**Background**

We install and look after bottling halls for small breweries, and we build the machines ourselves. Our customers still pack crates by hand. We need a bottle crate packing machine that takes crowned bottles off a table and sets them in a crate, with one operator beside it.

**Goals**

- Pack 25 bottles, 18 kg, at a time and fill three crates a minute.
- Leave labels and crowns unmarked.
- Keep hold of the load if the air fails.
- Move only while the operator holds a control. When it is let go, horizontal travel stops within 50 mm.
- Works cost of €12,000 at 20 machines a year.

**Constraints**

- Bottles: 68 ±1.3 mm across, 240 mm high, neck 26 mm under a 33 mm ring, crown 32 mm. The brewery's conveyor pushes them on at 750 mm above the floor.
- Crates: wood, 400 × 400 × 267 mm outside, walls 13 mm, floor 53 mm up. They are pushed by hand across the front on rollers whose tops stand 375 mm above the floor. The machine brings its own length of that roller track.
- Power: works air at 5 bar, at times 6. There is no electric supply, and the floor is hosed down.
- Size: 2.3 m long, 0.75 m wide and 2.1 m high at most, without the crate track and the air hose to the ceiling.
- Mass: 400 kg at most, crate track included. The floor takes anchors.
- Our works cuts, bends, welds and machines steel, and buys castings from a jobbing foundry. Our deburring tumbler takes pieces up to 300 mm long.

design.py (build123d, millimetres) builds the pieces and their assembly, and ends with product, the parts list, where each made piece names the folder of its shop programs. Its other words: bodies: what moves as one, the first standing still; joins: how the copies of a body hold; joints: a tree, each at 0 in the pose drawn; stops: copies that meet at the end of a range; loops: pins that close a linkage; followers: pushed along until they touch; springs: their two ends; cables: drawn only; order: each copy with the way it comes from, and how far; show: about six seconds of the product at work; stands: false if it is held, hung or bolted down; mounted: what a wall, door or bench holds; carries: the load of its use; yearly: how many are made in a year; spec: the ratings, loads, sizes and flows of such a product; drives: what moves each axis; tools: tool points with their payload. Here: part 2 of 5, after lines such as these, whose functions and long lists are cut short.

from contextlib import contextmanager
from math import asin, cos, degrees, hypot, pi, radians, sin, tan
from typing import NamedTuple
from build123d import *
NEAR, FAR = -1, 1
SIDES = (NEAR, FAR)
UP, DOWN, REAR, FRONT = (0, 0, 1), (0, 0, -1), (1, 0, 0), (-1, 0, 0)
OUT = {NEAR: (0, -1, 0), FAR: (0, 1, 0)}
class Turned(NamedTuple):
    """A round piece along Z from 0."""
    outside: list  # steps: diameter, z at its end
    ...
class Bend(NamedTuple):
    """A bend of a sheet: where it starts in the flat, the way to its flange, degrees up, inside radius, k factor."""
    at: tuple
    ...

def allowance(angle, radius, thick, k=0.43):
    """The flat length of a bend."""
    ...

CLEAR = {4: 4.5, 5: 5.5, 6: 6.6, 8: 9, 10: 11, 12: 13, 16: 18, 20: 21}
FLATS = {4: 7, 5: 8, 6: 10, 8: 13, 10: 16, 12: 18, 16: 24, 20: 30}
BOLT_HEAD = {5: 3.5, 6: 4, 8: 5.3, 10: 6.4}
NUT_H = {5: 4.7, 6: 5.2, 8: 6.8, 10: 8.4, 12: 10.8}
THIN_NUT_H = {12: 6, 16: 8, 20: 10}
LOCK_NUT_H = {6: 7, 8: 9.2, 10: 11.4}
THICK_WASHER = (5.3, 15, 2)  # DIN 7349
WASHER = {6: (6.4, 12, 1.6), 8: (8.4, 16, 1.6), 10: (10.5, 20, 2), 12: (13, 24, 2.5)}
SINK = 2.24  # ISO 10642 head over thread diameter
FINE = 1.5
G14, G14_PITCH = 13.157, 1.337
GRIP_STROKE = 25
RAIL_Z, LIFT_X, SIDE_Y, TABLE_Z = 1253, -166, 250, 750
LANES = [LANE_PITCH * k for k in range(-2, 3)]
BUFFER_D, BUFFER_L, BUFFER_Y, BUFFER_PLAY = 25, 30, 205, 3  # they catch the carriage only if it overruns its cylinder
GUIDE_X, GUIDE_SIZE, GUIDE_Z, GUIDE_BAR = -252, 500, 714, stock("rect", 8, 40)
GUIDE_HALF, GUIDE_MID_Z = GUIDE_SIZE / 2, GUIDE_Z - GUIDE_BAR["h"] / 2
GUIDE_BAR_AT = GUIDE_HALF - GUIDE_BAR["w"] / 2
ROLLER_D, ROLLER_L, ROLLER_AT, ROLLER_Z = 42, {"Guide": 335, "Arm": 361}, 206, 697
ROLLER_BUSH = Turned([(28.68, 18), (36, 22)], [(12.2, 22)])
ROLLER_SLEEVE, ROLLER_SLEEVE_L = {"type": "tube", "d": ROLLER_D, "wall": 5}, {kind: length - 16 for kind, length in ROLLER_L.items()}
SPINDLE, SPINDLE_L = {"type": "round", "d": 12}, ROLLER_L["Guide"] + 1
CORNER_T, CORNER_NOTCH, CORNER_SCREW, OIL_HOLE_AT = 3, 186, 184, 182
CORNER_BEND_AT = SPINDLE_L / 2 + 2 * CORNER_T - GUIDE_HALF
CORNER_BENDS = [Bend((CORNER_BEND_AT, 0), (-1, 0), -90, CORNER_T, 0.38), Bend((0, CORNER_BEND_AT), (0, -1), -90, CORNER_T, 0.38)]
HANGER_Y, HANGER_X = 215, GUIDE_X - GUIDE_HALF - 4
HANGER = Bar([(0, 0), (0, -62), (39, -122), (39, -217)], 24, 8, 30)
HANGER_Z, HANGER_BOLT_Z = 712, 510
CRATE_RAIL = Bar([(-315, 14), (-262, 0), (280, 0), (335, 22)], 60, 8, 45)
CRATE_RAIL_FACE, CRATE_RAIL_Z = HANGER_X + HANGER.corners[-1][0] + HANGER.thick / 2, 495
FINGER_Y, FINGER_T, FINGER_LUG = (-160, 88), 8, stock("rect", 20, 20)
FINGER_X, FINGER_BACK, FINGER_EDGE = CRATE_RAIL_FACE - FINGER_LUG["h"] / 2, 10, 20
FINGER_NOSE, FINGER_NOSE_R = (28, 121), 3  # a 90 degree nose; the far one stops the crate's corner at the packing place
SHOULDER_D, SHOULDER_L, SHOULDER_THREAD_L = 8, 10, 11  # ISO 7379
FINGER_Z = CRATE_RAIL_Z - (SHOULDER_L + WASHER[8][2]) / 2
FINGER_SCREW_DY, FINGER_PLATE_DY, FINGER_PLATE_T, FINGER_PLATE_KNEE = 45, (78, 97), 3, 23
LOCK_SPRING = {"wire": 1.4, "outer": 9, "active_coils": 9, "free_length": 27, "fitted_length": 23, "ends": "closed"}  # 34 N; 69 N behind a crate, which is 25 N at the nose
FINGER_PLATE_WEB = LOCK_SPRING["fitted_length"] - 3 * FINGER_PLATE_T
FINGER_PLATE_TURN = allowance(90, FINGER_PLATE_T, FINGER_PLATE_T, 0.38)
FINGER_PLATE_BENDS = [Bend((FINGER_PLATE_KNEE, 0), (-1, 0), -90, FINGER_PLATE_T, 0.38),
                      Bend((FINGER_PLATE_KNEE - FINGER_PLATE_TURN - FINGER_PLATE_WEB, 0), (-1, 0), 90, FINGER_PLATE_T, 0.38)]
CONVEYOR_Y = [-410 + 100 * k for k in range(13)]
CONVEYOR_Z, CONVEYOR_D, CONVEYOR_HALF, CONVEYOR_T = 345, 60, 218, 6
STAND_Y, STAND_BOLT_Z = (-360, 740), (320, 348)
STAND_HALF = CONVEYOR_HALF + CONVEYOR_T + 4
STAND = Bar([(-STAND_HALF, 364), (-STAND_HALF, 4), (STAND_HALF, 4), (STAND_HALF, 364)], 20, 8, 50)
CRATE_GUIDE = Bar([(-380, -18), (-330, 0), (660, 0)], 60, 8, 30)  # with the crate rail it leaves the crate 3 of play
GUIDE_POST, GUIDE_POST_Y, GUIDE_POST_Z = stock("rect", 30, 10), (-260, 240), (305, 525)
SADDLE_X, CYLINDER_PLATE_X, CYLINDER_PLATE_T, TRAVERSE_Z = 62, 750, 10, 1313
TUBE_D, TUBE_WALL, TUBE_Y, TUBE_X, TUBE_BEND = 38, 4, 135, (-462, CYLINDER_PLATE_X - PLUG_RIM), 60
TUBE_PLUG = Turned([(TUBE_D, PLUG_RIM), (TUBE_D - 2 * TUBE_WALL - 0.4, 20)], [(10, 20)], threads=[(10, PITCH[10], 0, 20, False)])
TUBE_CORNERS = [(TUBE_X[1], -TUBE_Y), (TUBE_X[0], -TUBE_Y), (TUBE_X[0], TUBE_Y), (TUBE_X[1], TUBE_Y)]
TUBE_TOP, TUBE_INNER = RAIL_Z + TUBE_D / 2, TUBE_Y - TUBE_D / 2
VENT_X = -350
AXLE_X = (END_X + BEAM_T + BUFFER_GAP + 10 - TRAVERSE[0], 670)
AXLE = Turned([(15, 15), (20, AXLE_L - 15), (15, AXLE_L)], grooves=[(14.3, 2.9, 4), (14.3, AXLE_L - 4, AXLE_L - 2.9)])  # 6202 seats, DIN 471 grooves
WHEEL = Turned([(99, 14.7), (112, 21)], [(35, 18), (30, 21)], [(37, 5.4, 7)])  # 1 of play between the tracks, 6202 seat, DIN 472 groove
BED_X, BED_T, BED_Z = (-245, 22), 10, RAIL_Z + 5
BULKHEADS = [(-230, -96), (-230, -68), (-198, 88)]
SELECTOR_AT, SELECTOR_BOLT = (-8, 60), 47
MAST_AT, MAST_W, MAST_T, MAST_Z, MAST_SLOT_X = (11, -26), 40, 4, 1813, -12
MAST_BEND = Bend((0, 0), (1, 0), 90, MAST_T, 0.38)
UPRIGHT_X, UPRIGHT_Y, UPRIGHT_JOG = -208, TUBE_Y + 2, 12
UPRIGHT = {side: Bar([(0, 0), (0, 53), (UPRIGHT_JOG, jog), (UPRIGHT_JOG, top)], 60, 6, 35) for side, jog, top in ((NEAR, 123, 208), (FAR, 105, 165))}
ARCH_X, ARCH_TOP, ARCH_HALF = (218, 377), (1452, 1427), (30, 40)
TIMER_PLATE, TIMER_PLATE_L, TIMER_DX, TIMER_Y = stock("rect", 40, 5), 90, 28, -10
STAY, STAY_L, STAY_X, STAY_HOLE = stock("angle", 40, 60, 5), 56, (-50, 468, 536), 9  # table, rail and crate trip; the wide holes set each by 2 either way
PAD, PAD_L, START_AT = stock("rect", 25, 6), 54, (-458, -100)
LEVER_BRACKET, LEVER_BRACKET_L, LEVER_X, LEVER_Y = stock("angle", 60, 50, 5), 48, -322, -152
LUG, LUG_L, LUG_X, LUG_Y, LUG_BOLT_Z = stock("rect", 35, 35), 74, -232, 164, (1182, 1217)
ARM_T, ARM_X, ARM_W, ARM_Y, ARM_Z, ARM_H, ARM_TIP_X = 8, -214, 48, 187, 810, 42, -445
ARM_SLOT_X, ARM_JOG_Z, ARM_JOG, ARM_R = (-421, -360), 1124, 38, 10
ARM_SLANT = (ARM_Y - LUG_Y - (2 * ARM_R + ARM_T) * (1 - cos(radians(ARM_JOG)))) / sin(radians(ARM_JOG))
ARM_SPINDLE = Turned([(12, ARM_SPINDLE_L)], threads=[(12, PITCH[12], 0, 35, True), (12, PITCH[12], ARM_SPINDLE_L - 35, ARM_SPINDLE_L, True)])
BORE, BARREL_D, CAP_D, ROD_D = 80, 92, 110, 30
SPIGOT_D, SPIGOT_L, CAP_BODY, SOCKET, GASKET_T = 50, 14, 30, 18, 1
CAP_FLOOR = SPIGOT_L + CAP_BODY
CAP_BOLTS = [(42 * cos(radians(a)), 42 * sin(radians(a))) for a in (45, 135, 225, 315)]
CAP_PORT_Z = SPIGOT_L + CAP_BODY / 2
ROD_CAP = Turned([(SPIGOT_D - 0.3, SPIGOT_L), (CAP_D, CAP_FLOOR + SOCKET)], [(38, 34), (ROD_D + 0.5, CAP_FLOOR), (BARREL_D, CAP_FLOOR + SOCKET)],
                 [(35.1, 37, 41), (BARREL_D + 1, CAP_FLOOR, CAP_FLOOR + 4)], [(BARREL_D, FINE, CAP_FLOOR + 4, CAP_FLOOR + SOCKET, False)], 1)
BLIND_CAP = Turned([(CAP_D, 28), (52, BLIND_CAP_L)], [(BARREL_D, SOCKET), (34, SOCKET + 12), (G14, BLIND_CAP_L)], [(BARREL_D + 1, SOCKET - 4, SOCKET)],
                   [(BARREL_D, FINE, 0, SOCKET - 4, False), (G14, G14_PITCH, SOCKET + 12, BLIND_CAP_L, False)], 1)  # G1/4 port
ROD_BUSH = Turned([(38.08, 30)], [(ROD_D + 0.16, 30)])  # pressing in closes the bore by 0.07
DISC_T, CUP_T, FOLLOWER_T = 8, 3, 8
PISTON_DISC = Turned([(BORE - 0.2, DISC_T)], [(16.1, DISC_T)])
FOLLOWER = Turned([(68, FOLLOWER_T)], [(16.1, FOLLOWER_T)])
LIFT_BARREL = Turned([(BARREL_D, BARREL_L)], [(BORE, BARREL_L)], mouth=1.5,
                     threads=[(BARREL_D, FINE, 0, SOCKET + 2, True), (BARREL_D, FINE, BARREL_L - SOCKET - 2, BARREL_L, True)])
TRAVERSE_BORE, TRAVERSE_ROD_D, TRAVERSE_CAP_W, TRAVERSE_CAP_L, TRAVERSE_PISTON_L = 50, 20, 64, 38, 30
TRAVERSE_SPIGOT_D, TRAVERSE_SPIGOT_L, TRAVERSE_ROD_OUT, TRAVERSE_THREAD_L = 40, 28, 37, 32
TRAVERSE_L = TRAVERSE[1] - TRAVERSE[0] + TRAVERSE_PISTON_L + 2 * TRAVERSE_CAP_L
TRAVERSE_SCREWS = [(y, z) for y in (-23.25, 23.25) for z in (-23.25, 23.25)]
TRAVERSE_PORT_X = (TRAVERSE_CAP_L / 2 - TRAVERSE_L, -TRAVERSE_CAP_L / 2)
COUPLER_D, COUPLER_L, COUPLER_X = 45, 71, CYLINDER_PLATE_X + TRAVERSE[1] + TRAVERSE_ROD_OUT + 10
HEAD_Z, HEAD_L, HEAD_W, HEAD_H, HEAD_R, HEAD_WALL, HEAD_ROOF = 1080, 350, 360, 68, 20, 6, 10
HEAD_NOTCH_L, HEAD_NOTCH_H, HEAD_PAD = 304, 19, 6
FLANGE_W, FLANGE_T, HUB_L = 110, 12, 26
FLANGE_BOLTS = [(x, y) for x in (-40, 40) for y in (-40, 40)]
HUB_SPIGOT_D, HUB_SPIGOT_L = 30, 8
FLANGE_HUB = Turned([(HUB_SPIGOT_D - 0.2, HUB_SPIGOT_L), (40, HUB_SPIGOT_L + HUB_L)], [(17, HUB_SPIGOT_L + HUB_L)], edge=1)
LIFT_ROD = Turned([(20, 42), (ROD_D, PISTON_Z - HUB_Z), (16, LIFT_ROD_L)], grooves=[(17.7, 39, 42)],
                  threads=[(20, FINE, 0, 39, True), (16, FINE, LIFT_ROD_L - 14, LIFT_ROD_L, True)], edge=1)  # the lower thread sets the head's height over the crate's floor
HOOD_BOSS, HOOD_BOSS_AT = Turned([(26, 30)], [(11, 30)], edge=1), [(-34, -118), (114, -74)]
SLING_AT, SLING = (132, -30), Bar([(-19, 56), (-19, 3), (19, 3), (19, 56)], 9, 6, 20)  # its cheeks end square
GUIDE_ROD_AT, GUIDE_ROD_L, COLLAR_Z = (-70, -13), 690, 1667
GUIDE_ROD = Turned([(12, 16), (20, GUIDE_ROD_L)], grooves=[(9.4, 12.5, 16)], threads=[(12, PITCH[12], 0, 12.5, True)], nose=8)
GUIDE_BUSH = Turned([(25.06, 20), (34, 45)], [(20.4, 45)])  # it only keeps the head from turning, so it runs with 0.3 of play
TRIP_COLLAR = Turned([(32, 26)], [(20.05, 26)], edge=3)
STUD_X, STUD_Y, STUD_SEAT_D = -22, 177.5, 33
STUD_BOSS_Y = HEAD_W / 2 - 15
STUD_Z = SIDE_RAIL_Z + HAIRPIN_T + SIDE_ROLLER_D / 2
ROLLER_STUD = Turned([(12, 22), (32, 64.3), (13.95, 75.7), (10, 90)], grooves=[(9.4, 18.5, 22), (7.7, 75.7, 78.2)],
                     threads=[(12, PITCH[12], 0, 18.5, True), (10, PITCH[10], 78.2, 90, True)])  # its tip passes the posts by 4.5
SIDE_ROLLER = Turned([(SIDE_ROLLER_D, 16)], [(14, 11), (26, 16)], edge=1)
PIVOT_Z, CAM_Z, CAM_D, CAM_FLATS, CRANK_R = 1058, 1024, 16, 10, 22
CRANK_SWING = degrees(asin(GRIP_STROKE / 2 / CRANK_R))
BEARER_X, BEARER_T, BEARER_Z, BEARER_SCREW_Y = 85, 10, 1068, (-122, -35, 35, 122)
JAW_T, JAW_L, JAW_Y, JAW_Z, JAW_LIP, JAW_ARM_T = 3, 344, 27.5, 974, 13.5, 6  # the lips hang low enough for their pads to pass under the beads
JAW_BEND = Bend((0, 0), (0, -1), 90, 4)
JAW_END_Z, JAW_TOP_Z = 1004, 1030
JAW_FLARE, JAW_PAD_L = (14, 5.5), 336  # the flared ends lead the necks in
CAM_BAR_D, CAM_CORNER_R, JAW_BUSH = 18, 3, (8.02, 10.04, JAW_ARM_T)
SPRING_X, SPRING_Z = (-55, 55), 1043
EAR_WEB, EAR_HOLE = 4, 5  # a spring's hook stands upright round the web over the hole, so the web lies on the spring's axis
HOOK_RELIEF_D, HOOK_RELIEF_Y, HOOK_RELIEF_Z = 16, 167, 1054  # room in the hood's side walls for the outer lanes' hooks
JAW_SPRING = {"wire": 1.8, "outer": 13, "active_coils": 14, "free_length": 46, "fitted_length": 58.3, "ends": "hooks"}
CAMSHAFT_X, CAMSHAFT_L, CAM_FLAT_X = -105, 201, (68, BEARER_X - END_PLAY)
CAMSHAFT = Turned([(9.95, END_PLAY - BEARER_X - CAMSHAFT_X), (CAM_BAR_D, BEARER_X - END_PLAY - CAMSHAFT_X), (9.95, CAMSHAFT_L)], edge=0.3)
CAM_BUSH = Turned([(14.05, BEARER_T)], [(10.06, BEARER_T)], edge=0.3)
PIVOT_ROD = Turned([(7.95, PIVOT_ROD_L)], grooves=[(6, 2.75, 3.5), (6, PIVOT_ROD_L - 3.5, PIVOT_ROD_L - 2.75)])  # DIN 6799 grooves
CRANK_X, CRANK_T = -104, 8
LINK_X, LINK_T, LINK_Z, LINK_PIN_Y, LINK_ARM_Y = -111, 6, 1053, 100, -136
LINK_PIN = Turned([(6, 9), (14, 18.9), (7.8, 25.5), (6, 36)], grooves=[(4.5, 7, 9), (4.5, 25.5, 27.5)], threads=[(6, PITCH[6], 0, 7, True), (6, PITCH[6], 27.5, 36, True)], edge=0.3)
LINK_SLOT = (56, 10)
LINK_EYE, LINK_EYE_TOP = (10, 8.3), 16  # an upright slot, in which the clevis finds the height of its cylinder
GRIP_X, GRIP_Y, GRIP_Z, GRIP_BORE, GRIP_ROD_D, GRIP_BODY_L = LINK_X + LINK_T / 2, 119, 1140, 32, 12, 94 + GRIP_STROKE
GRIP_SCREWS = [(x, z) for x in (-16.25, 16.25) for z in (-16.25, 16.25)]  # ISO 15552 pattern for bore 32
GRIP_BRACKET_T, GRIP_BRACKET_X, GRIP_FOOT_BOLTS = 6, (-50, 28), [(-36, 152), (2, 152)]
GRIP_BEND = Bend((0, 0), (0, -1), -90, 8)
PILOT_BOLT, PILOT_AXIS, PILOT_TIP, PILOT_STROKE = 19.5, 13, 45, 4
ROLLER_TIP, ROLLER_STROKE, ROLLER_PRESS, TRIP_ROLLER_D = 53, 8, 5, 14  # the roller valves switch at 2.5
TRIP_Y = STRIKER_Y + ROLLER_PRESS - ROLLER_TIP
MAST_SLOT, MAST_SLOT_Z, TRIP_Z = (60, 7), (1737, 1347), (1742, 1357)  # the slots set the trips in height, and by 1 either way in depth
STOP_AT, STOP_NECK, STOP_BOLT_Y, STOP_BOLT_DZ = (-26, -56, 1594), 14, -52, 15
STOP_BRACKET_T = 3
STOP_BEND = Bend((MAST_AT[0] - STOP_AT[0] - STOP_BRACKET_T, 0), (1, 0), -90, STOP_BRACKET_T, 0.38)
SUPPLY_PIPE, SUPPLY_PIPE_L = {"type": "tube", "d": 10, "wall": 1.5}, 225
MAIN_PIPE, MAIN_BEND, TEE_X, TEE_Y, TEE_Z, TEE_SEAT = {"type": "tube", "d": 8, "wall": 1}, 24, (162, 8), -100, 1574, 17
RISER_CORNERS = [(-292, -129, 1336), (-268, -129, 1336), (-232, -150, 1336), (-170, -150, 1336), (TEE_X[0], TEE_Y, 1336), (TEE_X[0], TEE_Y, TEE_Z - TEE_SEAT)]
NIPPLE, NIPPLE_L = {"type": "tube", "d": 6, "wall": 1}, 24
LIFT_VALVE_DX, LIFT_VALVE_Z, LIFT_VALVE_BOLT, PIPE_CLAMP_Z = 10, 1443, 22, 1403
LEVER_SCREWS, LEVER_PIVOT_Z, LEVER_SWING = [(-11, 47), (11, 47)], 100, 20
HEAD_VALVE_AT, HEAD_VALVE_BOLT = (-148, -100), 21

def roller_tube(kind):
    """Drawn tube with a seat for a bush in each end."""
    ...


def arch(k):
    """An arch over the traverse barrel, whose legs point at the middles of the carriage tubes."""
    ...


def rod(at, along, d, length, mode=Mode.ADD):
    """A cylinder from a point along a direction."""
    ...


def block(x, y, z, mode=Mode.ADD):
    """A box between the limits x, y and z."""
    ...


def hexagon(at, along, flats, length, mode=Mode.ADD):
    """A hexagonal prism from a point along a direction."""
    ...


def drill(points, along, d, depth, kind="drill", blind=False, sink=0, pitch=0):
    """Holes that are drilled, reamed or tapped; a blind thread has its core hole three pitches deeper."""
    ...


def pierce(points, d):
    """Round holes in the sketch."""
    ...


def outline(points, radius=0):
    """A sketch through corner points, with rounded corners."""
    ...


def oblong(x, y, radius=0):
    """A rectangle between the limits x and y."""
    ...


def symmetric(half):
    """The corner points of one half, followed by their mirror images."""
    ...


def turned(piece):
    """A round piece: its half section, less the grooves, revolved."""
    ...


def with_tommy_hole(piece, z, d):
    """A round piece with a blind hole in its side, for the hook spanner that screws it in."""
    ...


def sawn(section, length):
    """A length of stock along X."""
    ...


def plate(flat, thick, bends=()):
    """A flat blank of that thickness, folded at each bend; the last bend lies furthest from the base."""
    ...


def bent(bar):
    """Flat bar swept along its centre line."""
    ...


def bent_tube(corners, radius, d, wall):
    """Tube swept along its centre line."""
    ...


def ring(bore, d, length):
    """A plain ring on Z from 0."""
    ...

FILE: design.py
def corner_bracket_flat():
    """The origin is the frame's corner; two ears fold down and carry the spindles."""
    root = CORNER_BEND_AT - allowance(90, CORNER_T, CORNER_T, 0.38)
    hole = root - (GUIDE_Z - CORNER_T - ROLLER_Z)
    notch, rim, edge = CORNER_NOTCH - GUIDE_HALF, CORNER_BEND_AT + 2, -GUIDE_BAR["w"] - 2
    half = [(rim, 1), (rim, edge), (hole - 11, edge), (hole - 11, notch)]
    with BuildSketch() as flat:
        add(outline([(1, 1), *half, (notch, notch), *[(y, x) for x, y in reversed(half)]], 1))
        for (x, y), size in (((hole, ROLLER_AT - GUIDE_HALF), 6), ((CORNER_SCREW - GUIDE_HALF, GUIDE_BAR_AT - GUIDE_HALF), 4)):
            pierce([(x, y), (y, x)], CLEAR[size])
        pierce([(GUIDE_BAR_AT - GUIDE_HALF,) * 2], CLEAR[4])
        oil = (OIL_HOLE_AT - GUIDE_HALF, ROLLER_AT - GUIDE_HALF)
        pierce([oil, oil[::-1]], 4)
    return flat.sketch


def make_corner_bracket():
    return plate(corner_bracket_flat(), CORNER_T, CORNER_BENDS)


def make_guide_roller_tube():
    return turned(roller_tube("Guide"))


def make_guide_roller_sleeve():
    return sawn(ROLLER_SLEEVE, ROLLER_SLEEVE_L["Guide"])


def make_arm_roller_tube():
    return turned(roller_tube("Arm"))


def make_arm_roller_sleeve():
    return sawn(ROLLER_SLEEVE, ROLLER_SLEEVE_L["Arm"])


def make_roller_bush():
    return turned(ROLLER_BUSH)


def make_guide_spindle():
    with BuildPart() as part:
        add(sawn(SPINDLE, SPINDLE_L))
        drill([(0, 0, 0)], REAR, 6, 12, "tap", blind=True)
        drill([(SPINDLE_L, 0, 0)], FRONT, 6, 12, "tap", blind=True)
    return part.part


def make_hanger():
    with BuildPart() as part:
        add(bent(HANGER))
        drill([(-HANGER.thick / 2, GUIDE_MID_Z - HANGER_Z, 0)], REAR, CLEAR[10], HANGER.thick)
        drill([(HANGER.corners[-1][0] - HANGER.thick / 2, HANGER_BOLT_Z - HANGER_Z, 0)], REAR, CLEAR[8], HANGER.thick)
    return part.part


def make_crate_rail():
    face, level = CRATE_RAIL.thick / 2, HANGER_BOLT_Z - CRATE_RAIL_Z - CRATE_RAIL.wide / 2
    with BuildPart() as part:
        add(bent(CRATE_RAIL))
        drill([(s * HANGER_Y, face, level) for s in SIDES], OUT[NEAR], 8, CRATE_RAIL.thick, "tap")
        drill([(y + dy, face, level) for y in FINGER_Y for dy in FINGER_PLATE_DY], OUT[NEAR], 5, CRATE_RAIL.thick, "tap")
    return part.part


def make_finger_lug():
    with BuildPart() as part:
        add(sawn(FINGER_LUG, 16))
        drill([(0, 0, 0)], REAR, 6, 16, "tap")
    return part.part


def make_crate_finger():
    """It swings under the rail, and its spring presses the nose on the crate."""
    x, y = FINGER_NOSE
    tip = x + FINGER_NOSE_R / cos(radians(45))
    with BuildPart() as part:
        with BuildSketch():
            add(outline([(-10, -11), (14, -11), (FINGER_EDGE, 25), (FINGER_EDGE, y - tip + FINGER_EDGE), (tip, y), (FINGER_BACK, y + tip - FINGER_BACK),
                         (FINGER_BACK, 30), (-10, 11)], FINGER_NOSE_R))
        extrude(amount=FINGER_T)
        drill([(0, 0, FINGER_T)], DOWN, SHOULDER_D + 0.2, FINGER_T)
        drill([(FINGER_BACK, FINGER_SCREW_DY, FINGER_T / 2)], REAR, 5, FINGER_EDGE - FINGER_BACK, "tap")
    return part.part


def finger_plate_flat():
    """Once folded, the spring's seat stands off over the origin."""
    level = HANGER_BOLT_Z - FINGER_Z
    seat = 3 * FINGER_PLATE_T - 2 * FINGER_PLATE_TURN - FINGER_PLATE_WEB
    end = FINGER_PLATE_DY[1] - FINGER_SCREW_DY + 8
    with BuildSketch() as flat:
        add(outline([(seat - 9, -12), (seat + 9, -12), (seat + 9, level - 9), (end, level - 9), (end, level + 9), (seat - 9, level + 9)], 2))
        pierce([(dy - FINGER_SCREW_DY, level) for dy in FINGER_PLATE_DY], CLEAR[5])
        with Locations((seat - 0.5, 0)):
            SlotCenterToCenter(2, CLEAR[5], mode=Mode.SUBTRACT)
    return flat.sketch


def make_finger_plate():
    return plate(finger_plate_flat(), FINGER_PLATE_T, FINGER_PLATE_BENDS)


def coil(spring):
    return ring(spring["outer"] - 2 * spring["wire"], spring["outer"], spring["fitted_length"])


def make_lock_spring():
    return coil(LOCK_SPRING)


def make_crate_guide():
    return bent(CRATE_GUIDE)


def make_guide_post():
    with BuildPart() as part:
        add(sawn(GUIDE_POST, GUIDE_POST_Z[1] - GUIDE_POST_Z[0]))
        drill([(z - GUIDE_POST_Z[0], 0, GUIDE_POST["h"] / 2) for z in STAND_BOLT_Z], DOWN, 8, GUIDE_POST["h"], "tap")
    return part.part


def make_conveyor_rail():
    with BuildPart() as part:
        with BuildSketch():
            add(oblong((CONVEYOR_Y[0] - 50, CONVEYOR_Y[-1] + 50), (-50, 22), 4))
            pierce([(y, 0) for y in CONVEYOR_Y], CLEAR[12])
            pierce([(y, z - CONVEYOR_Z) for y in STAND_Y + GUIDE_POST_Y for z in STAND_BOLT_Z], CLEAR[8])
        extrude(amount=CONVEYOR_T)
    return part.part


def make_conveyor_stand():
    with BuildPart() as part:
        add(bent(STAND))
        for s in SIDES:
            drill([(s * (STAND_HALF + STAND.thick / 2), z, 0) for z in STAND_BOLT_Z], (-s, 0, 0), 8, STAND.thick, "tap")
        drill([(s * 150, STAND.thick, 0) for s in SIDES], OUT[NEAR], CLEAR[12], STAND.thick)  # floor anchors
    return part.part


# ---------------------------------------------------------------- Carriage

def make_carriage_tube():
    with BuildPart() as part:
        add(bent_tube(TUBE_CORNERS, TUBE_BEND, TUBE_D, TUBE_WALL))
        for s in SIDES:
            drill([(x, s * (TUBE_Y + TUBE_D / 2), 0) for x in AXLE_X], OUT[-s], 20.2, TUBE_D)
        drill([(VENT_X, -TUBE_Y - TUBE_D / 2, 0)], OUT[FAR], 5, 2 * TUBE_WALL)
    return part.part


def make_tube_plug():
    return turned(TUBE_PLUG)


def make_axle():
    return turned(AXLE)


def make_wheel():
    return turned(WHEEL)


def make_bed_plate():
    """The origin is the lift axis."""
    with BuildPart() as part:
        with BuildSketch():
            add(oblong([x - LIFT_X for x in BED_X], (-TUBE_INNER, TUBE_INNER), 2))
            pierce([(0, 0)], SPIGOT_D)
            pierce(CAP_BOLTS, CLEAR[8])
        extrude(amount=BED_T)
        drill([(GUIDE_ROD_AT[0] - LIFT_X, GUIDE_ROD_AT[1], BED_T)], DOWN, 25, BED_T, "ream")
        drill([(x - LIFT_X, y, BED_T) for x, y in BULKHEADS], DOWN, 12, BED_T, "tap")
        drill([(SELECTOR_AT[0] - LIFT_X, SELECTOR_AT[1] + s * SELECTOR_BOLT, BED_T) for s in SIDES], DOWN, 4, BED_T, "tap")
    return part.part


def make_saddle():
    """The blind end of the traverse cylinder lies in its notch."""
    drop, half = TRAVERSE_Z - RAIL_Z, TRAVERSE_CAP_W / 2
    with BuildPart() as part:
        with BuildSketch():
            add(outline(symmetric([(TUBE_INNER, -drop - 15), (TUBE_INNER, -drop + 15), (half + 14, 10 - half)]), 2))
            RectangleRounded(TRAVERSE_CAP_W + 1, TRAVERSE_CAP_W, 2, mode=Mode.SUBTRACT)
        extrude(amount=CYLINDER_PLATE_T)
    return part.part


def make_cylinder_plate():
    """It closes the carriage at the rear and carries the traverse cylinder."""
    drop = TRAVERSE_Z - RAIL_Z
    with BuildPart() as part:
        with BuildSketch():
            add(outline(symmetric([(TUBE_Y + 20, -drop - 20), (TUBE_Y + 20, -drop + 20), (36, 38)]), 5))
            pierce([(0, 0)], TRAVERSE_SPIGOT_D + 0.3)
            pierce([(s * TUBE_Y, -drop) for s in SIDES], CLEAR[10])
            pierce(TRAVERSE_SCREWS, CLEAR[8])
        extrude(amount=CYLINDER_PLATE_T)
    return part.part


def mast_flat():
    """X is 0 where the bend starts; the slotted leg stays flat."""
    leg, turn = MAST_W - 2 * MAST_T, allowance(90, MAST_T, MAST_T, MAST_BEND.k)
    with BuildSketch() as flat:
        add(oblong((-leg, turn + leg), (0, MAST_Z - BED_Z), 1))
        with Locations(*[(MAST_SLOT_X - MAST_AT[0] + 2 * MAST_T, z - BED_Z) for z in MAST_SLOT_Z]):
            SlotCenterToCenter(*MAST_SLOT, rotation=90, mode=Mode.SUBTRACT)
        pierce([(turn + MAST_AT[1] - 2 * MAST_T - STOP_BOLT_Y, STOP_AT[2] + s * STOP_BOLT_DZ - BED_Z) for s in SIDES], CLEAR[5])
        pierce([(MAST_SLOT_X - MAST_AT[0] + 2 * MAST_T, z - BED_Z) for z in (1398, 1426)], CLEAR[5])
    return flat.sketch


def make_mast():
    return plate(mast_flat(), MAST_T, [MAST_BEND])


def upright(side, levels):
    bar = UPRIGHT[side]
    with BuildPart() as part:
        add(bent(bar))
        drill([(UPRIGHT_JOG + bar.thick / 2, z - TUBE_TOP, 0) for z in levels], FRONT, CLEAR[6], bar.thick)
    return part.part


def make_valve_upright():
    return upright(NEAR, [LIFT_VALVE_Z + s * LIFT_VALVE_BOLT for s in SIDES])


def make_pipe_upright():
    return upright(FAR, [PIPE_CLAMP_Z, PIPE_CLAMP_Z + 24])


def make_valve_arch():
    with BuildPart() as part:
        add(bent(arch(0)))
        drill([(0, ARCH_TOP[0] - RAIL_Z + 3, 0)], OUT[NEAR], CLEAR[8], 6)
    return part.part


def make_timer_arch():
    return bent(arch(1))


def make_timer_plate():
    with BuildPart() as part:
        add(sawn(TIMER_PLATE, TIMER_PLATE_L))
        drill([(TIMER_PLATE_L / 2 + s * TIMER_DX, 0, TIMER_PLATE["h"] / 2) for s in SIDES], DOWN, CLEAR[6], TIMER_PLATE["h"])
    return part.part


def make_valve_stay():
    with BuildPart() as part:
        add(sawn(STAY, STAY_L))
        drill([(STAY_L / 2 + s * PILOT_BOLT, TRIP_Y - TUBE_Y + STAY["wall"] / 2, 0) for s in SIDES], UP, STAY_HOLE, STAY["wall"])
    return part.part


def make_valve_pad():
    with BuildPart() as part:
        add(sawn(PAD, PAD_L))
        drill([(PAD_L / 2 + s * PILOT_BOLT, 0, PAD["h"] / 2) for s in SIDES], DOWN, 5, PAD["h"], "tap")
    return part.part


def make_lever_bracket():
    with BuildPart() as part:
        add(sawn(LEVER_BRACKET, LEVER_BRACKET_L))
        drill([(LEVER_BRACKET_L / 2 + x, y, 0) for x, y in LEVER_SCREWS], UP, CLEAR[5], LEVER_BRACKET["wall"])
    return part.part


def make_arm_lug():
    with BuildPart() as part:
        add(sawn(LUG, LUG_L))
        drill([(RAIL_Z - TUBE_D / 2 - z, 0, LUG["h"] / 2) for z in LUG_BOLT_Z], DOWN, CLEAR[10], LUG["h"])
    return part.part


def arm_bends(side):
    first = ARM_JOG_Z - ARM_Z
    second = first + allowance(ARM_JOG, ARM_R, ARM_T) + ARM_SLANT
    return [Bend((0, first), (0, 1), side * ARM_JOG, ARM_R), Bend((0, second), (0, 1), -side * ARM_JOG, ARM_R)]


def arm_flat():
    """The origin lies on the rear edge, level with the roller."""
    jog = [bend.at[1] for bend in arm_bends(FAR)]
    turn = allowance(ARM_JOG, ARM_R, ARM_T)
    rise = (2 * ARM_R + ARM_T) * sin(radians(ARM_JOG)) + ARM_SLANT * cos(radians(ARM_JOG))
    shift = jog[1] + turn - ARM_JOG_Z - rise
    top, neck, tip, half = RAIL_Z - TUBE_D / 2 + shift + 2, 2 * (LUG_X - ARM_X), ARM_TIP_X - ARM_X, ARM_H / 2
    with BuildSketch() as flat:
        add(outline([(0, -half), (0, top), (neck, top), (neck, jog[1] - 2), (-ARM_W, jog[0] + turn + 2), (-ARM_W, half), (tip, half), (tip, -half)]))
        fillet(flat.vertices().filter_by_position(Axis.X, -ARM_W - 1, 1), 4)
        fillet(flat.vertices().group_by(Axis.X)[0], half - 2)
        with Locations((sum(ARM_SLOT_X) / 2 - ARM_X, 0)):
            SlotCenterToCenter(ARM_SLOT_X[1] - ARM_SLOT_X[0], CLEAR[12], mode=Mode.SUBTRACT)
        pierce([(neck / 2, z + shift) for z in LUG_BOLT_Z], CLEAR[10])
    return flat.sketch


def make_roller_arm_near():
    return plate(arm_flat(), ARM_T, arm_bends(NEAR))


def make_roller_arm_far():
    return plate(arm_flat(), ARM_T, arm_bends(FAR))


def make_arm_spindle():
    return turned(ARM_SPINDLE)


def stop_bracket_flat():
    """The origin is the stop valve's neck."""
    turned_at = STOP_BEND.at[0] + allowance(90, STOP_BRACKET_T, STOP_BRACKET_T, STOP_BEND.k)
    bolt = turned_at + STOP_BOLT_Y - (STOP_AT[1] - STOP_NECK) - STOP_BRACKET_T
    with BuildSketch() as flat:
        add(oblong((0, bolt + 9), (-24, 24)))
        Circle(24)
        pierce([(0, 0)], CLEAR[20])
        pierce([(bolt, s * STOP_BOLT_DZ) for s in SIDES], CLEAR[5])
    return flat.sketch


def make_stop_valve_bracket():
    return plate(stop_bracket_flat(), STOP_BRACKET_T, [STOP_BEND])


def make_riser_pipe():
    return bent_tube(RISER_CORNERS, MAIN_BEND, MAIN_PIPE["d"], MAIN_PIPE["wall"])


def make_link_pipe():
    return sawn(MAIN_PIPE, TEE_X[0] - TEE_X[1] - 2 * TEE_SEAT)


def make_nipple():
    return sawn(NIPPLE, NIPPLE_L)


def make_supply_pipe():
    return sawn(SUPPLY_PIPE, SUPPLY_PIPE_L)


# ---------------------------------------------------------------- Lift cylinder

def make_lift_barrel():
    return turned(LIFT_BARREL)


def make_rod_cap():
    with BuildPart() as part:
        add(turned(ROD_CAP))
        drill([(x, y, SPIGOT_L) for x, y in CAP_BOLTS], UP, 8, 14, "tap", blind=True)
        drill([(CAP_D / 2, 0, CAP_PORT_Z)], FRONT, G14, 17, "tap", blind=True, pitch=G14_PITCH)  # G1/4 port
        drill([(36.5, 0, CAP_FLOOR)], DOWN, 6, CAP_FLOOR - CAP_PORT_Z, blind=True)
    return part.part


def make_blind_cap():
    return with_tommy_hole(BLIND_CAP, SOCKET + 4, 6)


def make_lifting_eye():
    with BuildPart() as part:
        with BuildSketch() as flat:
            add(oblong((-11, 11), (0, 56)))
            fillet(flat.vertices().group_by(Axis.Y)[-1], 10)
            pierce([(0, 45)], 11)
        extrude(amount=4)
    return part.part

def make_rod_bush():
    return turned(ROD_BUSH)


def make_piston_disc():
    return turned(PISTON_DISC)


def make_follower():
    return turned(FOLLOWER)


def make_lift_rod():
    return turned(LIFT_ROD)


def make_guide_rod():
    return with_tommy_hole(GUIDE_ROD, 26, 5)


def make_guide_bush():
    return turned(GUIDE_BUSH)


def make_trip_collar():
    d, length = TRIP_COLLAR.outside[0]
    with BuildPart() as part:
        add(turned(TRIP_COLLAR))
        drill([(0, -d / 2, length / 2)], OUT[FAR], 6, 7, "tap")
    return part.part


# ---------------------------------------------------------------- Head

def head_form(extra):
    """The hood's outside; the origin is the middle of its top, and extra is machining stock on the pads."""
    with BuildPart() as part:
        with BuildSketch(Plane.XY.offset(-HEAD_H)):
            RectangleRounded(HEAD_L, HEAD_W, HEAD_R)
        extrude(amount=HEAD_H, taper=1.2)
        fillet(part.edges().group_by(Axis.Z)[-1], 10)
        with BuildSketch():  # pads for the flange and the guide rod
            RectangleRounded(FLANGE_W + 6, FLANGE_W + 6, 10)
            with Locations((GUIDE_ROD_AT[0] - LIFT_X, GUIDE_ROD_AT[1])):
                Circle(14)
        extrude(amount=HEAD_PAD + extra, taper=5)
        fillet(part.faces().filter_by_position(Axis.Z, -0.1, 0.1)[0].inner_wires().edges(), 2)
    return part.part


def head_casting(extra=0):
    """A hood, open below."""
    seat = BEARER_Z - HEAD_Z
    with BuildPart() as part:
        add(head_form(extra))
        with BuildPart(mode=Mode.SUBTRACT) as hollow:
            with BuildSketch(Plane.XY.offset(-HEAD_H)):
                RectangleRounded(HEAD_L - 2 * HEAD_WALL, HEAD_W - 2 * HEAD_WALL, HEAD_R - HEAD_WALL)
            extrude(amount=HEAD_H - HEAD_ROOF, taper=1.5)
            fillet(hollow.edges().group_by(Axis.Z)[-1], 4)
        with BuildSketch(Plane.XY.offset(-HEAD_ROOF)):  # seats of the bearing bars
            with Locations(*[(s * (BEARER_X + BEARER_T / 2), 0) for s in SIDES]):
                SlotOverall(320, 16, rotation=90)
        extrude(amount=seat + HEAD_ROOF - extra, taper=3)
        fillet(part.faces().filter_by_position(Axis.Z, -HEAD_ROOF - 0.1, -HEAD_ROOF + 0.1)[0].inner_wires().edges(), 2)
        with BuildSketch(Plane.XY.offset(-HEAD_ROOF + 1)):  # bosses behind the roller studs
            with Locations(*[(STUD_X, s * STUD_BOSS_Y) for s in SIDES]):
                RectangleRounded(26, 22, 4)
        extrude(amount=-29, taper=2)
    return part.part


def make_head_housing():
    with BuildPart() as part:
        add(head_casting())
        with BuildSketch():
            with Locations((GRIP_X, LINK_ARM_Y)):
                SlotOverall(*LINK_SLOT, rotation=90)
        extrude(amount=-HEAD_ROOF, mode=Mode.SUBTRACT)
        for s in SIDES:
            with Locations((0, s * HEAD_W / 2, -HEAD_H)):
                Box(HEAD_NOTCH_L, 4 * HEAD_WALL, 2 * HEAD_NOTCH_H, mode=Mode.SUBTRACT)
            for x in SPRING_X:
                rod((x, s * HOOK_RELIEF_Y, HOOK_RELIEF_Z - HEAD_Z), DOWN, HOOK_RELIEF_D, HEAD_H, Mode.SUBTRACT)
            drill([(STUD_X, s * HEAD_W / 2, STUD_Z - HEAD_Z)], OUT[-s], STUD_SEAT_D, HEAD_W / 2 - STUD_Y, "counterbore")
            drill([(STUD_X, s * STUD_Y, STUD_Z - HEAD_Z)], OUT[-s], 12, 24, "tap")
        drill([(x, y, HEAD_PAD) for x, y in FLANGE_BOLTS], DOWN, 8, HEAD_PAD + HEAD_ROOF, "tap")
        drill([(GUIDE_ROD_AT[0] - LIFT_X, GUIDE_ROD_AT[1], HEAD_PAD)], DOWN, 12, 22, "tap")
        drill([(s * (BEARER_X + BEARER_T / 2), y, 0) for s in SIDES for y in BEARER_SCREW_Y], DOWN, CLEAR[5], HEAD_Z - BEARER_Z, sink=SINK * 5)
        feet = [(GRIP_X + dx, y) for dx, y in GRIP_FOOT_BOLTS] + [(HEAD_VALVE_AT[0], HEAD_VALVE_AT[1] + s * HEAD_VALVE_BOLT) for s in SIDES]
        drill([(x, y, 0) for x, y in feet], DOWN, 6, HEAD_ROOF, "tap")
        drill([(x, y, 0) for x, y in HOOD_BOSS_AT], DOWN, 10, HEAD_ROOF, "tap")
        drill([(*SLING_AT, 0)], DOWN, 8, HEAD_ROOF, "tap")
    return part.part


def make_head_flange():
    with BuildPart() as part:
        with BuildSketch():
            RectangleRounded(FLANGE_W, FLANGE_W, 8)
            pierce([(0, 0)], HUB_SPIGOT_D)
        extrude(amount=FLANGE_T)
        drill([(x, y, FLANGE_T) for x, y in FLANGE_BOLTS], DOWN, CLEAR[8], FLANGE_T)
    return part.part


def make_flange_hub():
    """It is tapped after welding, square to the flange's underside."""
    length = HUB_SPIGOT_L + HUB_L
    with BuildPart() as part:
        add(turned(FLANGE_HUB))
        drill([(0, 0, length)], DOWN, 20, length, "tap", sink=21, pitch=FINE)
    return part.part


def make_hood_boss():
    """A spare seat for a valve, closed by its bolt."""
    return turned(HOOD_BOSS)


def make_sling_fork():
    """A pin through its cheeks takes the sling when the head is changed."""
    (x, top), thick = SLING.corners[0], SLING.thick
    with BuildPart() as part:
        add(bent(SLING))
        drill([(0, thick, 0)], OUT[NEAR], CLEAR[8], thick)
        for s in SIDES:
            drill([(s * (x - thick / 2), top - 12, 0)], (s, 0, 0), 8, thick)
    return part.part


def make_roller_stud():
    return with_tommy_hole(ROLLER_STUD, 42, 6)


def make_side_roller():
    return turned(SIDE_ROLLER)


def make_bearing_bar():
    """A comb: the jaws swing between its fingers. The origin is the middle of its top edge."""
    cam = CAM_Z - BEARER_Z
    with BuildPart() as part:
        with BuildSketch() as flat:
            add(oblong((-158, 158), (-28, 0), 1))
            with Locations(*[(y, cam + 12) for y in LANES]):
                SlotCenterToCenter(24, 24, rotation=90)
        extrude(amount=BEARER_T)
        drill([(y, PIVOT_Z - BEARER_Z, BEARER_T) for y in LANES], DOWN, 8, BEARER_T, "ream")
        drill([(y, cam, BEARER_T) for y in LANES], DOWN, 14, BEARER_T, "ream")
        drill([(s * LINK_PIN_Y, LINK_Z - BEARER_Z, BEARER_T) for s in SIDES], DOWN, 6, BEARER_T, "tap")
        drill([(y, 0, BEARER_T / 2) for y in BEARER_SCREW_Y], OUT[NEAR], 5, 11, "tap", blind=True)
    return part.part


def jaw_flat():
    """Y is 0 where the lip's bend starts; the ends are low, to pass under the hood, and two ears take the springs' hooks."""
    lip = -allowance(90, JAW_BEND.radius, JAW_T) - (JAW_LIP - JAW_T - JAW_BEND.radius)
    tip, ear, end, low, top = SPRING_Z + EAR_WEB / 2 - JAW_Z, SPRING_X[1], JAW_L / 2, JAW_END_Z - JAW_Z, JAW_TOP_Z - JAW_Z
    half = [(end - JAW_FLARE[0], lip), (end, lip + JAW_FLARE[1]), (end, low), (150, low), (150, top), (ear + 9, top), (ear + 9, tip), (ear - 9, tip), (ear - 9, top)]
    with BuildSketch() as flat:
        add(outline(symmetric(half), 2))
        pierce([(x, tip - EAR_WEB - EAR_HOLE / 2) for x in SPRING_X], EAR_HOLE)
    return flat.sketch


def make_jaw():
    return plate(jaw_flat(), JAW_T, [JAW_BEND])


def jaw_arm_flat(extra=0):
    """The origin is the pivot; the outer edge is welded to the jaw, and the inner rides on the greased cam; extra is grinding stock on it."""
    cam, wall, foot = CAM_FLATS / 2, JAW_Y - JAW_T, CAM_Z - PIVOT_Z - 13
    with BuildSketch() as flat:
        add(outline([(cam - extra, foot), (wall, foot), (wall, foot + 18), (17, foot + 22), (8, 2), (0, 0), (cam + 1, -12), (cam + 1, foot + 26), (cam - extra, foot + 26)]))
        Circle(8.5)
    return flat.sketch


def make_jaw_arm():
    with BuildPart() as part:
        extrude(jaw_arm_flat(), JAW_ARM_T)
        drill([(0, 0, JAW_ARM_T)], DOWN, 10, JAW_ARM_T, "ream")
    return part.part


def make_pivot_rod():
    return turned(PIVOT_ROD)


def cam_section():
    """The round spreads a pair of jaws, and two flats, square to X, let them close."""
    with BuildSketch() as section:
        Circle(CAM_D / 2)
        Rectangle(CAM_FLATS, 2 * CAM_D, mode=Mode.INTERSECT)
        fillet(section.vertices(), CAM_CORNER_R)
    return section.sketch


def make_camshaft():
    inner, outer = CAM_FLAT_X
    with BuildPart() as part:
        add(turned(CAMSHAFT))
        for start in (-outer - CAMSHAFT_X, inner - CAMSHAFT_X):
            rod((0, 0, start), UP, 2 * CAM_D, outer - inner, Mode.SUBTRACT)
            extrude(Pos(0, 0, start) * cam_section(), outer - inner, dir=UP)
        shoulders = part.faces().filter_by(Axis.Z).sort_by_distance((0, 0, -CAMSHAFT_X))[:2]
        fillet([edge for face in shoulders for edge in face.inner_wires().edges()], 0.5)
        drill([(5, 0, CRANK_X + CRANK_T / 2 - CAMSHAFT_X)], FRONT, 3, 10)
    return part.part


def make_cam_bush():
    return turned(CAM_BUSH)


def make_crank():
    pin = Vector(cos(radians(CRANK_SWING)), sin(radians(CRANK_SWING)))
    with BuildPart() as part:
        with BuildSketch():
            Circle(10)
            with Locations((0, CRANK_R / 2)):
                SlotCenterToCenter(CRANK_R, 12, rotation=90)
        extrude(amount=CRANK_T)
        drill([(0, 0, CRANK_T)], DOWN, 10, CRANK_T, "ream")
        drill([(0, CRANK_R, CRANK_T)], DOWN, 5.97, CRANK_T, "ream")  # press seat of a 6 m6 dowel
        drill([Vector(0, 0, CRANK_T / 2) - pin * 10], pin, 3, 20)
    return part.part


def make_link_bar():
    """Five forks take the crank pins, two slots the guide pins, and the arm rises to the cylinder's clevis."""
    top = GRIP_Z - LINK_Z
    with BuildPart() as part:
        with BuildSketch():
            add(outline([(-154, -16), (154, -16), (154, 12), (LINK_ARM_Y + 14, 12), (LINK_ARM_Y + 10, top + LINK_EYE_TOP), (LINK_ARM_Y - 10, top + LINK_EYE_TOP),
                         (LINK_ARM_Y - 14, 12), (-154, 12)], 1.5))
            with Locations(*[(y, -16) for y in LANES]):
                SlotCenterToCenter(20, 6.2, rotation=90, mode=Mode.SUBTRACT)
            with Locations(*[(s * LINK_PIN_Y, 0) for s in SIDES]):
                SlotCenterToCenter(GRIP_STROKE + 1, 8.1, mode=Mode.SUBTRACT)
            with Locations((LINK_ARM_Y, top)):
                SlotCenterToCenter(*LINK_EYE, rotation=90, mode=Mode.SUBTRACT)
        extrude(amount=LINK_T)
    return part.part


def make_link_pin():
    return with_tommy_hole(LINK_PIN, 14, 4)


def make_jaw_spring():
    return coil(JAW_SPRING)


def grip_bracket_flat():
    """Y is 0 where the foot's bend starts."""
    heel = GRIP_BRACKET_T + GRIP_BEND.radius
    axis, toe = GRIP_Z - HEAD_Z - heel, GRIP_Y + heel - allowance(90, GRIP_BEND.radius, GRIP_BRACKET_T)
    with BuildSketch() as flat:
        add(oblong(GRIP_BRACKET_X, (toe - 166, axis + 34), 5))
        pierce([(x, axis + z) for x, z in GRIP_SCREWS] + [(x, toe - y) for x, y in GRIP_FOOT_BOLTS], CLEAR[6])
    return flat.sketch


def make_grip_bracket():
    return plate(grip_bracket_flat(), GRIP_BRACKET_T, [GRIP_BEND])


# ---------------------------------------------------------------- Standard parts

def chamfered_hexagon(flats, high):
    corner = flats / 2 / cos(pi / 6)
    edge = 0.8 * (corner - flats / 2)
    with BuildPart() as part:
        hexagon((0, 0, 0), UP, flats, high)
        with BuildSketch(Plane.XZ):
            add(outline([(0, 0), (corner + 0.1, 0), (corner + 0.1, high - edge), (flats / 2 - 0.1, high), (0, high)]))
        revolve(axis=Axis.Z, mode=Mode.INTERSECT)
    return part.part


def make_bolt(d, length):
    with BuildPart() as part:
        add(chamfered_hexagon(FLATS[d], BOLT_HEAD[d]))
        rod((0, 0, 0), DOWN, d, length)
    return part.part


def make_button_screw(d, length):
    rim, high = {4: 3.8, 5: 4.75, 6: 5.25, 8: 7}[d], 0.55 * d
    with BuildPart() as part:
        with BuildSketch(Plane.XZ):
            with BuildLine():
                Polyline((0.4 * rim, high), (0, high), (0, -length), (d / 2, -length), (d / 2, 0), (rim, 0), (rim, 0.15 * high))
                RadiusArc((rim, 0.15 * high), (0.4 * rim, high), -1.1 * rim)
            make_face()
        revolve(axis=Axis.Z)
        hexagon((0, 0, high), DOWN, 0.58 * d, high / 2, Mode.SUBTRACT)
    return part.part


def make_sunk_screw(d, length):
    rim = SINK * d / 2
    with BuildPart() as part:
        with BuildSketch(Plane.XZ):
            add(outline([(0, 0), (0, -length), (d / 2, -length), (d / 2, d / 2 - rim), (rim, 0)]))
        revolve(axis=Axis.Z)
        hexagon((0, 0, 0), DOWN, 0.6 * d, 0.4 * d, Mode.SUBTRACT)
    return part.part


def make_shoulder_screw():
    with BuildPart() as part:
        rod((0, 0, 0), UP, 13, 5.5)
        rod((0, 0, 0), DOWN, SHOULDER_D, SHOULDER_L)
        rod((0, 0, 0), DOWN, 6, SHOULDER_L + SHOULDER_THREAD_L)
        hexagon((0, 0, 5.5), DOWN, 4, 3.3, Mode.SUBTRACT)
    return part.part


def make_nut(d, heights=NUT_H):
    with BuildPart() as part:
        add(chamfered_hexagon(FLATS[d], heights[d]))
        rod((0, 0, 0), UP, d, heights[d], Mode.SUBTRACT)
    return part.part


def make_thin_nut(d):
    return make_nut(d, THIN_NUT_H)


def make_lock_nut(d):
    with BuildPart() as part:
        add(make_nut(d))
        with Locations((0, 0, NUT_H[d])):
            add(ring(d, 0.9 * FLATS[d], LOCK_NUT_H[d] - NUT_H[d]))
    return part.part


def make_wing_nut():
    with BuildPart() as part:
        Cone(10, 8, 13, align=(Align.CENTER, Align.CENTER, Align.MIN))
        with BuildSketch(Plane.XZ):
            add(outline(symmetric([(7, 3), (26, 18), (21, 27), (6, 12)]), 3))
        extrude(amount=2, both=True)
        rod((0, 0, 0), UP, 10, 26, Mode.SUBTRACT)
    return part.part


def make_washer(d):
    return ring(*WASHER[d])


def make_thick_washer():
    return ring(*THICK_WASHER)


def make_dowel(d, length):
    return turned(Turned([(d, length)], edge=0.1 * d))


def make_clip(bore, d, thick, gap):
    with BuildPart() as part:
        add(ring(bore, d, thick))
        block((0, d), (-gap / 2, gap / 2), (0, thick), Mode.SUBTRACT)
    return part.part


def make_rod_seal():
    with BuildPart() as part:
        Torus(ROD_D / 2 + 1.5, 1.5)
    return part.part


def make_piston_cup():
    hole = 15.5  # stretched onto the rod
    with BuildPart() as part:
        with BuildSketch(Plane.XZ):
            add(outline([(hole / 2, 0), (BORE / 2 - 2, 0), (BORE / 2 - 0.3, 2), (BORE / 2 + 0.9, 10), (BORE / 2 - 2, 10), (BORE / 2 - 4, CUP_T), (hole / 2, CUP_T)]))
        revolve(axis=Axis.Z)
    return part.part


def make_buffer():
    with BuildPart() as part:
        rod((0, 0, 0), UP, BUFFER_D, BUFFER_L)
        fillet(part.edges().sort_by(Axis.Z)[-1], 3)
        rod((0, 0, 0), DOWN, 6, 18)
    return part.part


def make_jaw_pad():
    """Rubber edge profile, mitred to the lip's flare; the origin is the middle of the lip's edge."""
    (run, drop), end = JAW_FLARE, JAW_L / 2
    with BuildPart() as part:
        with BuildSketch(Plane.YZ):
            add(oblong((-3.5, 3.5), (-5.5, 1.5), 1.5))
            add(oblong((-JAW_T / 2, JAW_T / 2), (-6, 0)), mode=Mode.SUBTRACT)
        extrude(amount=JAW_PAD_L / 2, both=True)
        with BuildSketch(Plane.XZ):
            add(outline(symmetric([(end + run, -2 * drop), (end - 2 * run, drop)])))
        extrude(amount=JAW_L, both=True, mode=Mode.INTERSECT)
    return part.part


def make_traverse_barrel():
    """The rod end lies on X = 0; both G1/4 ports look up, and lead through the cushions' bores."""
    half, inner = TRAVERSE_CAP_W / 2, TRAVERSE_L - 2 * TRAVERSE_CAP_L
    with BuildPart() as part:
        with BuildSketch(Plane.YZ.offset(-TRAVERSE_L), Plane.YZ.offset(-TRAVERSE_CAP_L)):
            RectangleRounded(TRAVERSE_CAP_W, TRAVERSE_CAP_W, 8)
        extrude(amount=TRAVERSE_CAP_L)
        rod((0, 0, 0), FRONT, TRAVERSE_BORE + 5, TRAVERSE_L)
        rod((0, 0, 0), REAR, TRAVERSE_SPIGOT_D, TRAVERSE_SPIGOT_L)
        for y, z in TRAVERSE_SCREWS:
            rod((-TRAVERSE_CAP_L, y, z), FRONT, 8, inner)
            rod((0, y, z), FRONT, 8, 16, Mode.SUBTRACT)
        rod((-TRAVERSE_CAP_L, 0, 0), FRONT, TRAVERSE_BORE, inner, Mode.SUBTRACT)
        rod((-12, 0, 0), FRONT, 32, TRAVERSE_L - 24, Mode.SUBTRACT)
        rod((-12, 0, 0), REAR, TRAVERSE_ROD_D + 0.1, 12 + TRAVERSE_SPIGOT_L, Mode.SUBTRACT)
        for x in TRAVERSE_PORT_X:
            rod((x, 0, half), DOWN, G14, 12, Mode.SUBTRACT)
            rod((x, 0, half), DOWN, 8, half, Mode.SUBTRACT)
    return part.part


def make_traverse_rod():
    """Piston and rod, drawn in."""
    start = TRAVERSE_CAP_L - TRAVERSE_L
    with BuildPart() as part:
        rod((start, 0, 0), REAR, TRAVERSE_BORE - 0.1, TRAVERSE_PISTON_L)
        rod((start, 0, 0), REAR, TRAVERSE_ROD_D, TRAVERSE_ROD_OUT - start)
        rod((TRAVERSE_ROD_OUT, 0, 0), REAR, 16, TRAVERSE_THREAD_L)
        for s in SIDES:
            block((TRAVERSE_ROD_OUT - 8, TRAVERSE_ROD_OUT), sorted((s * 8.5, s * 11)), (-10, 10), Mode.SUBTRACT)
    return part.part


def make_rod_coupler():
    with BuildPart() as part:
        hexagon((0, 0, 0), UP, FLATS[16], 36)
        rod((0, 0, 36), UP, COUPLER_D, COUPLER_L - 36)
        rod((0, 0, COUPLER_L), UP, 16, TRAVERSE_THREAD_L)
        rod((0, 0, 0), UP, 16, TRAVERSE_THREAD_L, Mode.SUBTRACT)
    return part.part


# ---------------------------------------------------------------- Air valves and fittings

UNION_L, EXHAUST_AT = 20, (-12, 0, -54)
PILOT_PORTS = {"in": ((12, 0, 24), UP, 6), "out": ((-28, 0, PILOT_AXIS), FRONT, 6)}
ROLLER_PORTS = {"in": ((-28, 8, PILOT_AXIS), FRONT, 6), "out": ((-28, -8, PILOT_AXIS), FRONT, 6)}
LIFT_VALVE_PORTS = {"in": ((16, -13, -11), REAR, 8), "raise": ((-16, -13, -11), FRONT, 8), "lower": ((-16, -13, 12), FRONT, 8),
                    "down": ((0, -13, 50), UP, 6), "up": ((0, -13, -50), DOWN, 6)}
TRAVERSE_VALVE_PORTS = {"in": ((36, 18, -18), OUT[FAR], 8), "blind": ((36, 18, -48), OUT[FAR], 8), "rod": ((36, -18, -48), OUT[NEAR], 8),
                        "to crate": ((-18, 0, -28), FRONT, 6), "to table": ((58, 0, -40), REAR, 6)}
REDUCER_PORTS = {"in": ((0, -30, 15), OUT[NEAR], 8), "out": ((0, 28, 15), OUT[FAR], 8)}
DELAY_PORTS = {"in": ((0, 28, 15), OUT[FAR], 6), "out": ((13, 17, 15), REAR, 6)}
SELECTOR_PORTS = {**{name: ((0, 16 * k, 22), UP, 6) for k, name in enumerate(("to crate", "in", "to table", "pack branch"), -1)},
                  "return": ((-10, -32, 12), FRONT, 6), "pack": ((-10, 32, 12), FRONT, 6)}
LEVER_PORTS = {"in": ((20, 18, 29), REAR, 10), "out": ((18, 18, 59), REAR, 8), "return": ((20, 24, 8), REAR, 6), "pack": ((20, 40, 8), REAR, 6)}
DISTRIBUTOR_PORTS = {"start": ((-6, 40, 0), FRONT, 6), "spring": ((6, 60, 0), REAR, 6), "head": ((0, 190, -6), DOWN, 8), "trip": ((6, 211, 0), REAR, 6), "check": ((6, 236, 0), REAR, 6)}
HEAD_VALVE_PORTS = {"close": ((0, -3, 78), UP, 8), "open": ((0, 40, 78), UP, 8), "release": ((0, 86, 68), UP, 8),
                    "in": ((0, 98, 58), OUT[FAR], 8), "nose": ((10, 40, 44), REAR, 6), "tail": ((10, -3, 44), REAR, 6)}
GRIP_PORTS = {"nose": ((0, -GRIP_BODY_L + 12, 22), UP, 6), "tail": ((0, -12, 22), UP, 6)}
STOP_PORTS = {"in": ((0, 0, 30), UP, 10), "out": ((0, 0, -36), DOWN, 10)}
ELBOW_PORTS = {"pipe": ((8, 0, 11), REAR, 8)}
CHECK_PORTS = {**ELBOW_PORTS, "pilot": ((0, 8, 11), OUT[FAR], 6)}
STRAIGHT_PORTS = {"pipe": ((0, 0, 14), UP, 8)}
TEE_PORTS = {"left": ((-5, 0, 0), FRONT, 8), "right": ((5, 0, 0), REAR, 8), "stem": ((0, 0, -5), DOWN, 8)}
REDUCING_TEE_PORTS = {**TEE_PORTS, "right": ((5, 0, 0), REAR, 6)}
SHUTTLE_PORTS = {name: (at, way, 6) for name, (at, way, _) in TEE_PORTS.items()}
BULKHEAD_PORTS = {"top": ((0, 0, 0), UP, 6), "bottom": ((0, 0, -5), DOWN, 8)}


def unions(ports):
    """A compression union at each port: neck, nut and a socket for the pipe."""
    for at, way, d in ports.values():
        at, way = Vector(at), Vector(way)
        rod(at - way * 2, way, d + 3, UNION_L)
        hexagon(at + way * (UNION_L - 12), way, d + 6, 12)
        rod(at + way * UNION_L, -way, d, 8, Mode.SUBTRACT)


def make_pilot_valve():
    with BuildPart() as part:
        extrude(oblong((-10, 10), (-26, 26), 4), 5)
        rod((-28, 0, PILOT_AXIS), REAR, 24, 56)
        rod((28, 0, PILOT_AXIS), REAR, 15, 6)
        unions(PILOT_PORTS)
        rod((8 - PILOT_STROKE, 0, PILOT_AXIS), REAR, 12.1, 6 + PILOT_STROKE, Mode.SUBTRACT)
        rod((8, 0, PILOT_AXIS), REAR, 8.1, 30, Mode.SUBTRACT)
        for s in SIDES:
            rod((0, s * PILOT_BOLT, 0), UP, CLEAR[5], 5, Mode.SUBTRACT)
    return part.part


def make_pilot_plunger():
    with BuildPart() as part:
        rod((8, 0, PILOT_AXIS), REAR, 8, PILOT_TIP - 8)
        fillet(part.edges().sort_by(Axis.X)[-1], 3.5)
        rod((8, 0, PILOT_AXIS), REAR, 12, 6)
    return part.part


def make_roller_valve():
    with BuildPart() as part:
        extrude(oblong((-10, 10), (-26, 26), 4), 5)
        block((-28, 28), (-13, 13), (0, 2 * PILOT_AXIS))
        unions(ROLLER_PORTS)
        rod((8 - ROLLER_STROKE, 0, PILOT_AXIS), REAR, 14.1, 6 + ROLLER_STROKE, Mode.SUBTRACT)
        rod((8, 0, PILOT_AXIS), REAR, 10.1, 30, Mode.SUBTRACT)
        for s in SIDES:
            rod((0, s * PILOT_BOLT, 0), UP, CLEAR[5], 5, Mode.SUBTRACT)
    return part.part


def make_roller_plunger():
    centre = ROLLER_TIP - TRIP_ROLLER_D / 2
    with BuildPart() as part:
        rod((8, 0, PILOT_AXIS), REAR, 14, 6)
        rod((8, 0, PILOT_AXIS), REAR, 10, centre - 8)
        rod((centre, 0, PILOT_AXIS - 6), UP, TRIP_ROLLER_D, 12)
    return part.part


def make_lift_valve():
    """The back face lies on Y = 0; the throttle stands out on the rear side."""
    with BuildPart() as part:
        block((-16, 16), (-26, 0), (-30, 30))
        for s in SIDES:
            block((-17, 17), (-27, 0), sorted((s * 30, s * 34)))
            rod((0, -13, s * 34), (0, 0, s), 15, 16)
            for x in (-12, 12):
                for y in (-22, -4):
                    rod((x, y, s * 34), (0, 0, s), 6, 2.5)
            hexagon((12, -26, s * 10), OUT[NEAR], 9, 7)
        rod((-5, -26, 0), OUT[NEAR], 12, 5)
        rod((16, -13, 12), REAR, 14, 18)
        hexagon((34, -4, 12), OUT[NEAR], 22, 24)
        rod((34, -28, 12), OUT[NEAR], 25, 42)
        rod((34, -70, 12), OUT[NEAR], 28, 10)
        hexagon((34, -80, 12), OUT[NEAR], 17, 8)
        unions(LIFT_VALVE_PORTS)
        for s in SIDES:
            rod((-LIFT_VALVE_DX, 0, s * LIFT_VALVE_BOLT), OUT[NEAR], 6, 13, Mode.SUBTRACT)
    return part.part


def make_traverse_valve():
    """It hangs from one bolt, at the origin."""
    with BuildPart() as part:
        block((-12, 52), (-18, 18), (-64, 0))
        rod((-18, 0, -28), REAR, 30, 6)
        rod((52, 0, -40), REAR, 30, 6)
        unions(TRAVERSE_VALVE_PORTS)
        rod(EXHAUST_AT, REAR, G14, 10, Mode.SUBTRACT)
        rod((0, 0, 0), DOWN, 8, 13, Mode.SUBTRACT)
    return part.part


def line_valve(ports):
    with BuildPart() as part:
        rod((0, -12, 15), OUT[FAR], 28, 40)
        fillet(part.edges().sort_by(Axis.Y)[-1], 5)
        hexagon((0, -12, 15), OUT[NEAR], 24, 18)
        block((-9, 9), (-10, 10), (0, 6))
        unions(ports)
        rod((0, 0, 0), UP, 6, 10, Mode.SUBTRACT)
    return part.part


def make_reducing_valve():
    return line_valve(REDUCER_PORTS)


def make_delay_valve():
    with BuildPart() as part:
        add(line_valve(DELAY_PORTS))
        hexagon((0, -30, 15), OUT[NEAR], 12, 8)
        rod((0, -38, 15), OUT[NEAR], 9, 12)
    return part.part


def make_selector_valve():
    with BuildPart() as part:
        extrude(oblong((-10, 10), (-SELECTOR_BOLT - 6, SELECTOR_BOLT + 6), 3), 4)
        block((-10, 10), (-40, 40), (0, 22))
        unions(SELECTOR_PORTS)
        for s in SIDES:
            rod((0, s * SELECTOR_BOLT, 0), UP, CLEAR[4], 4, Mode.SUBTRACT)
    return part.part
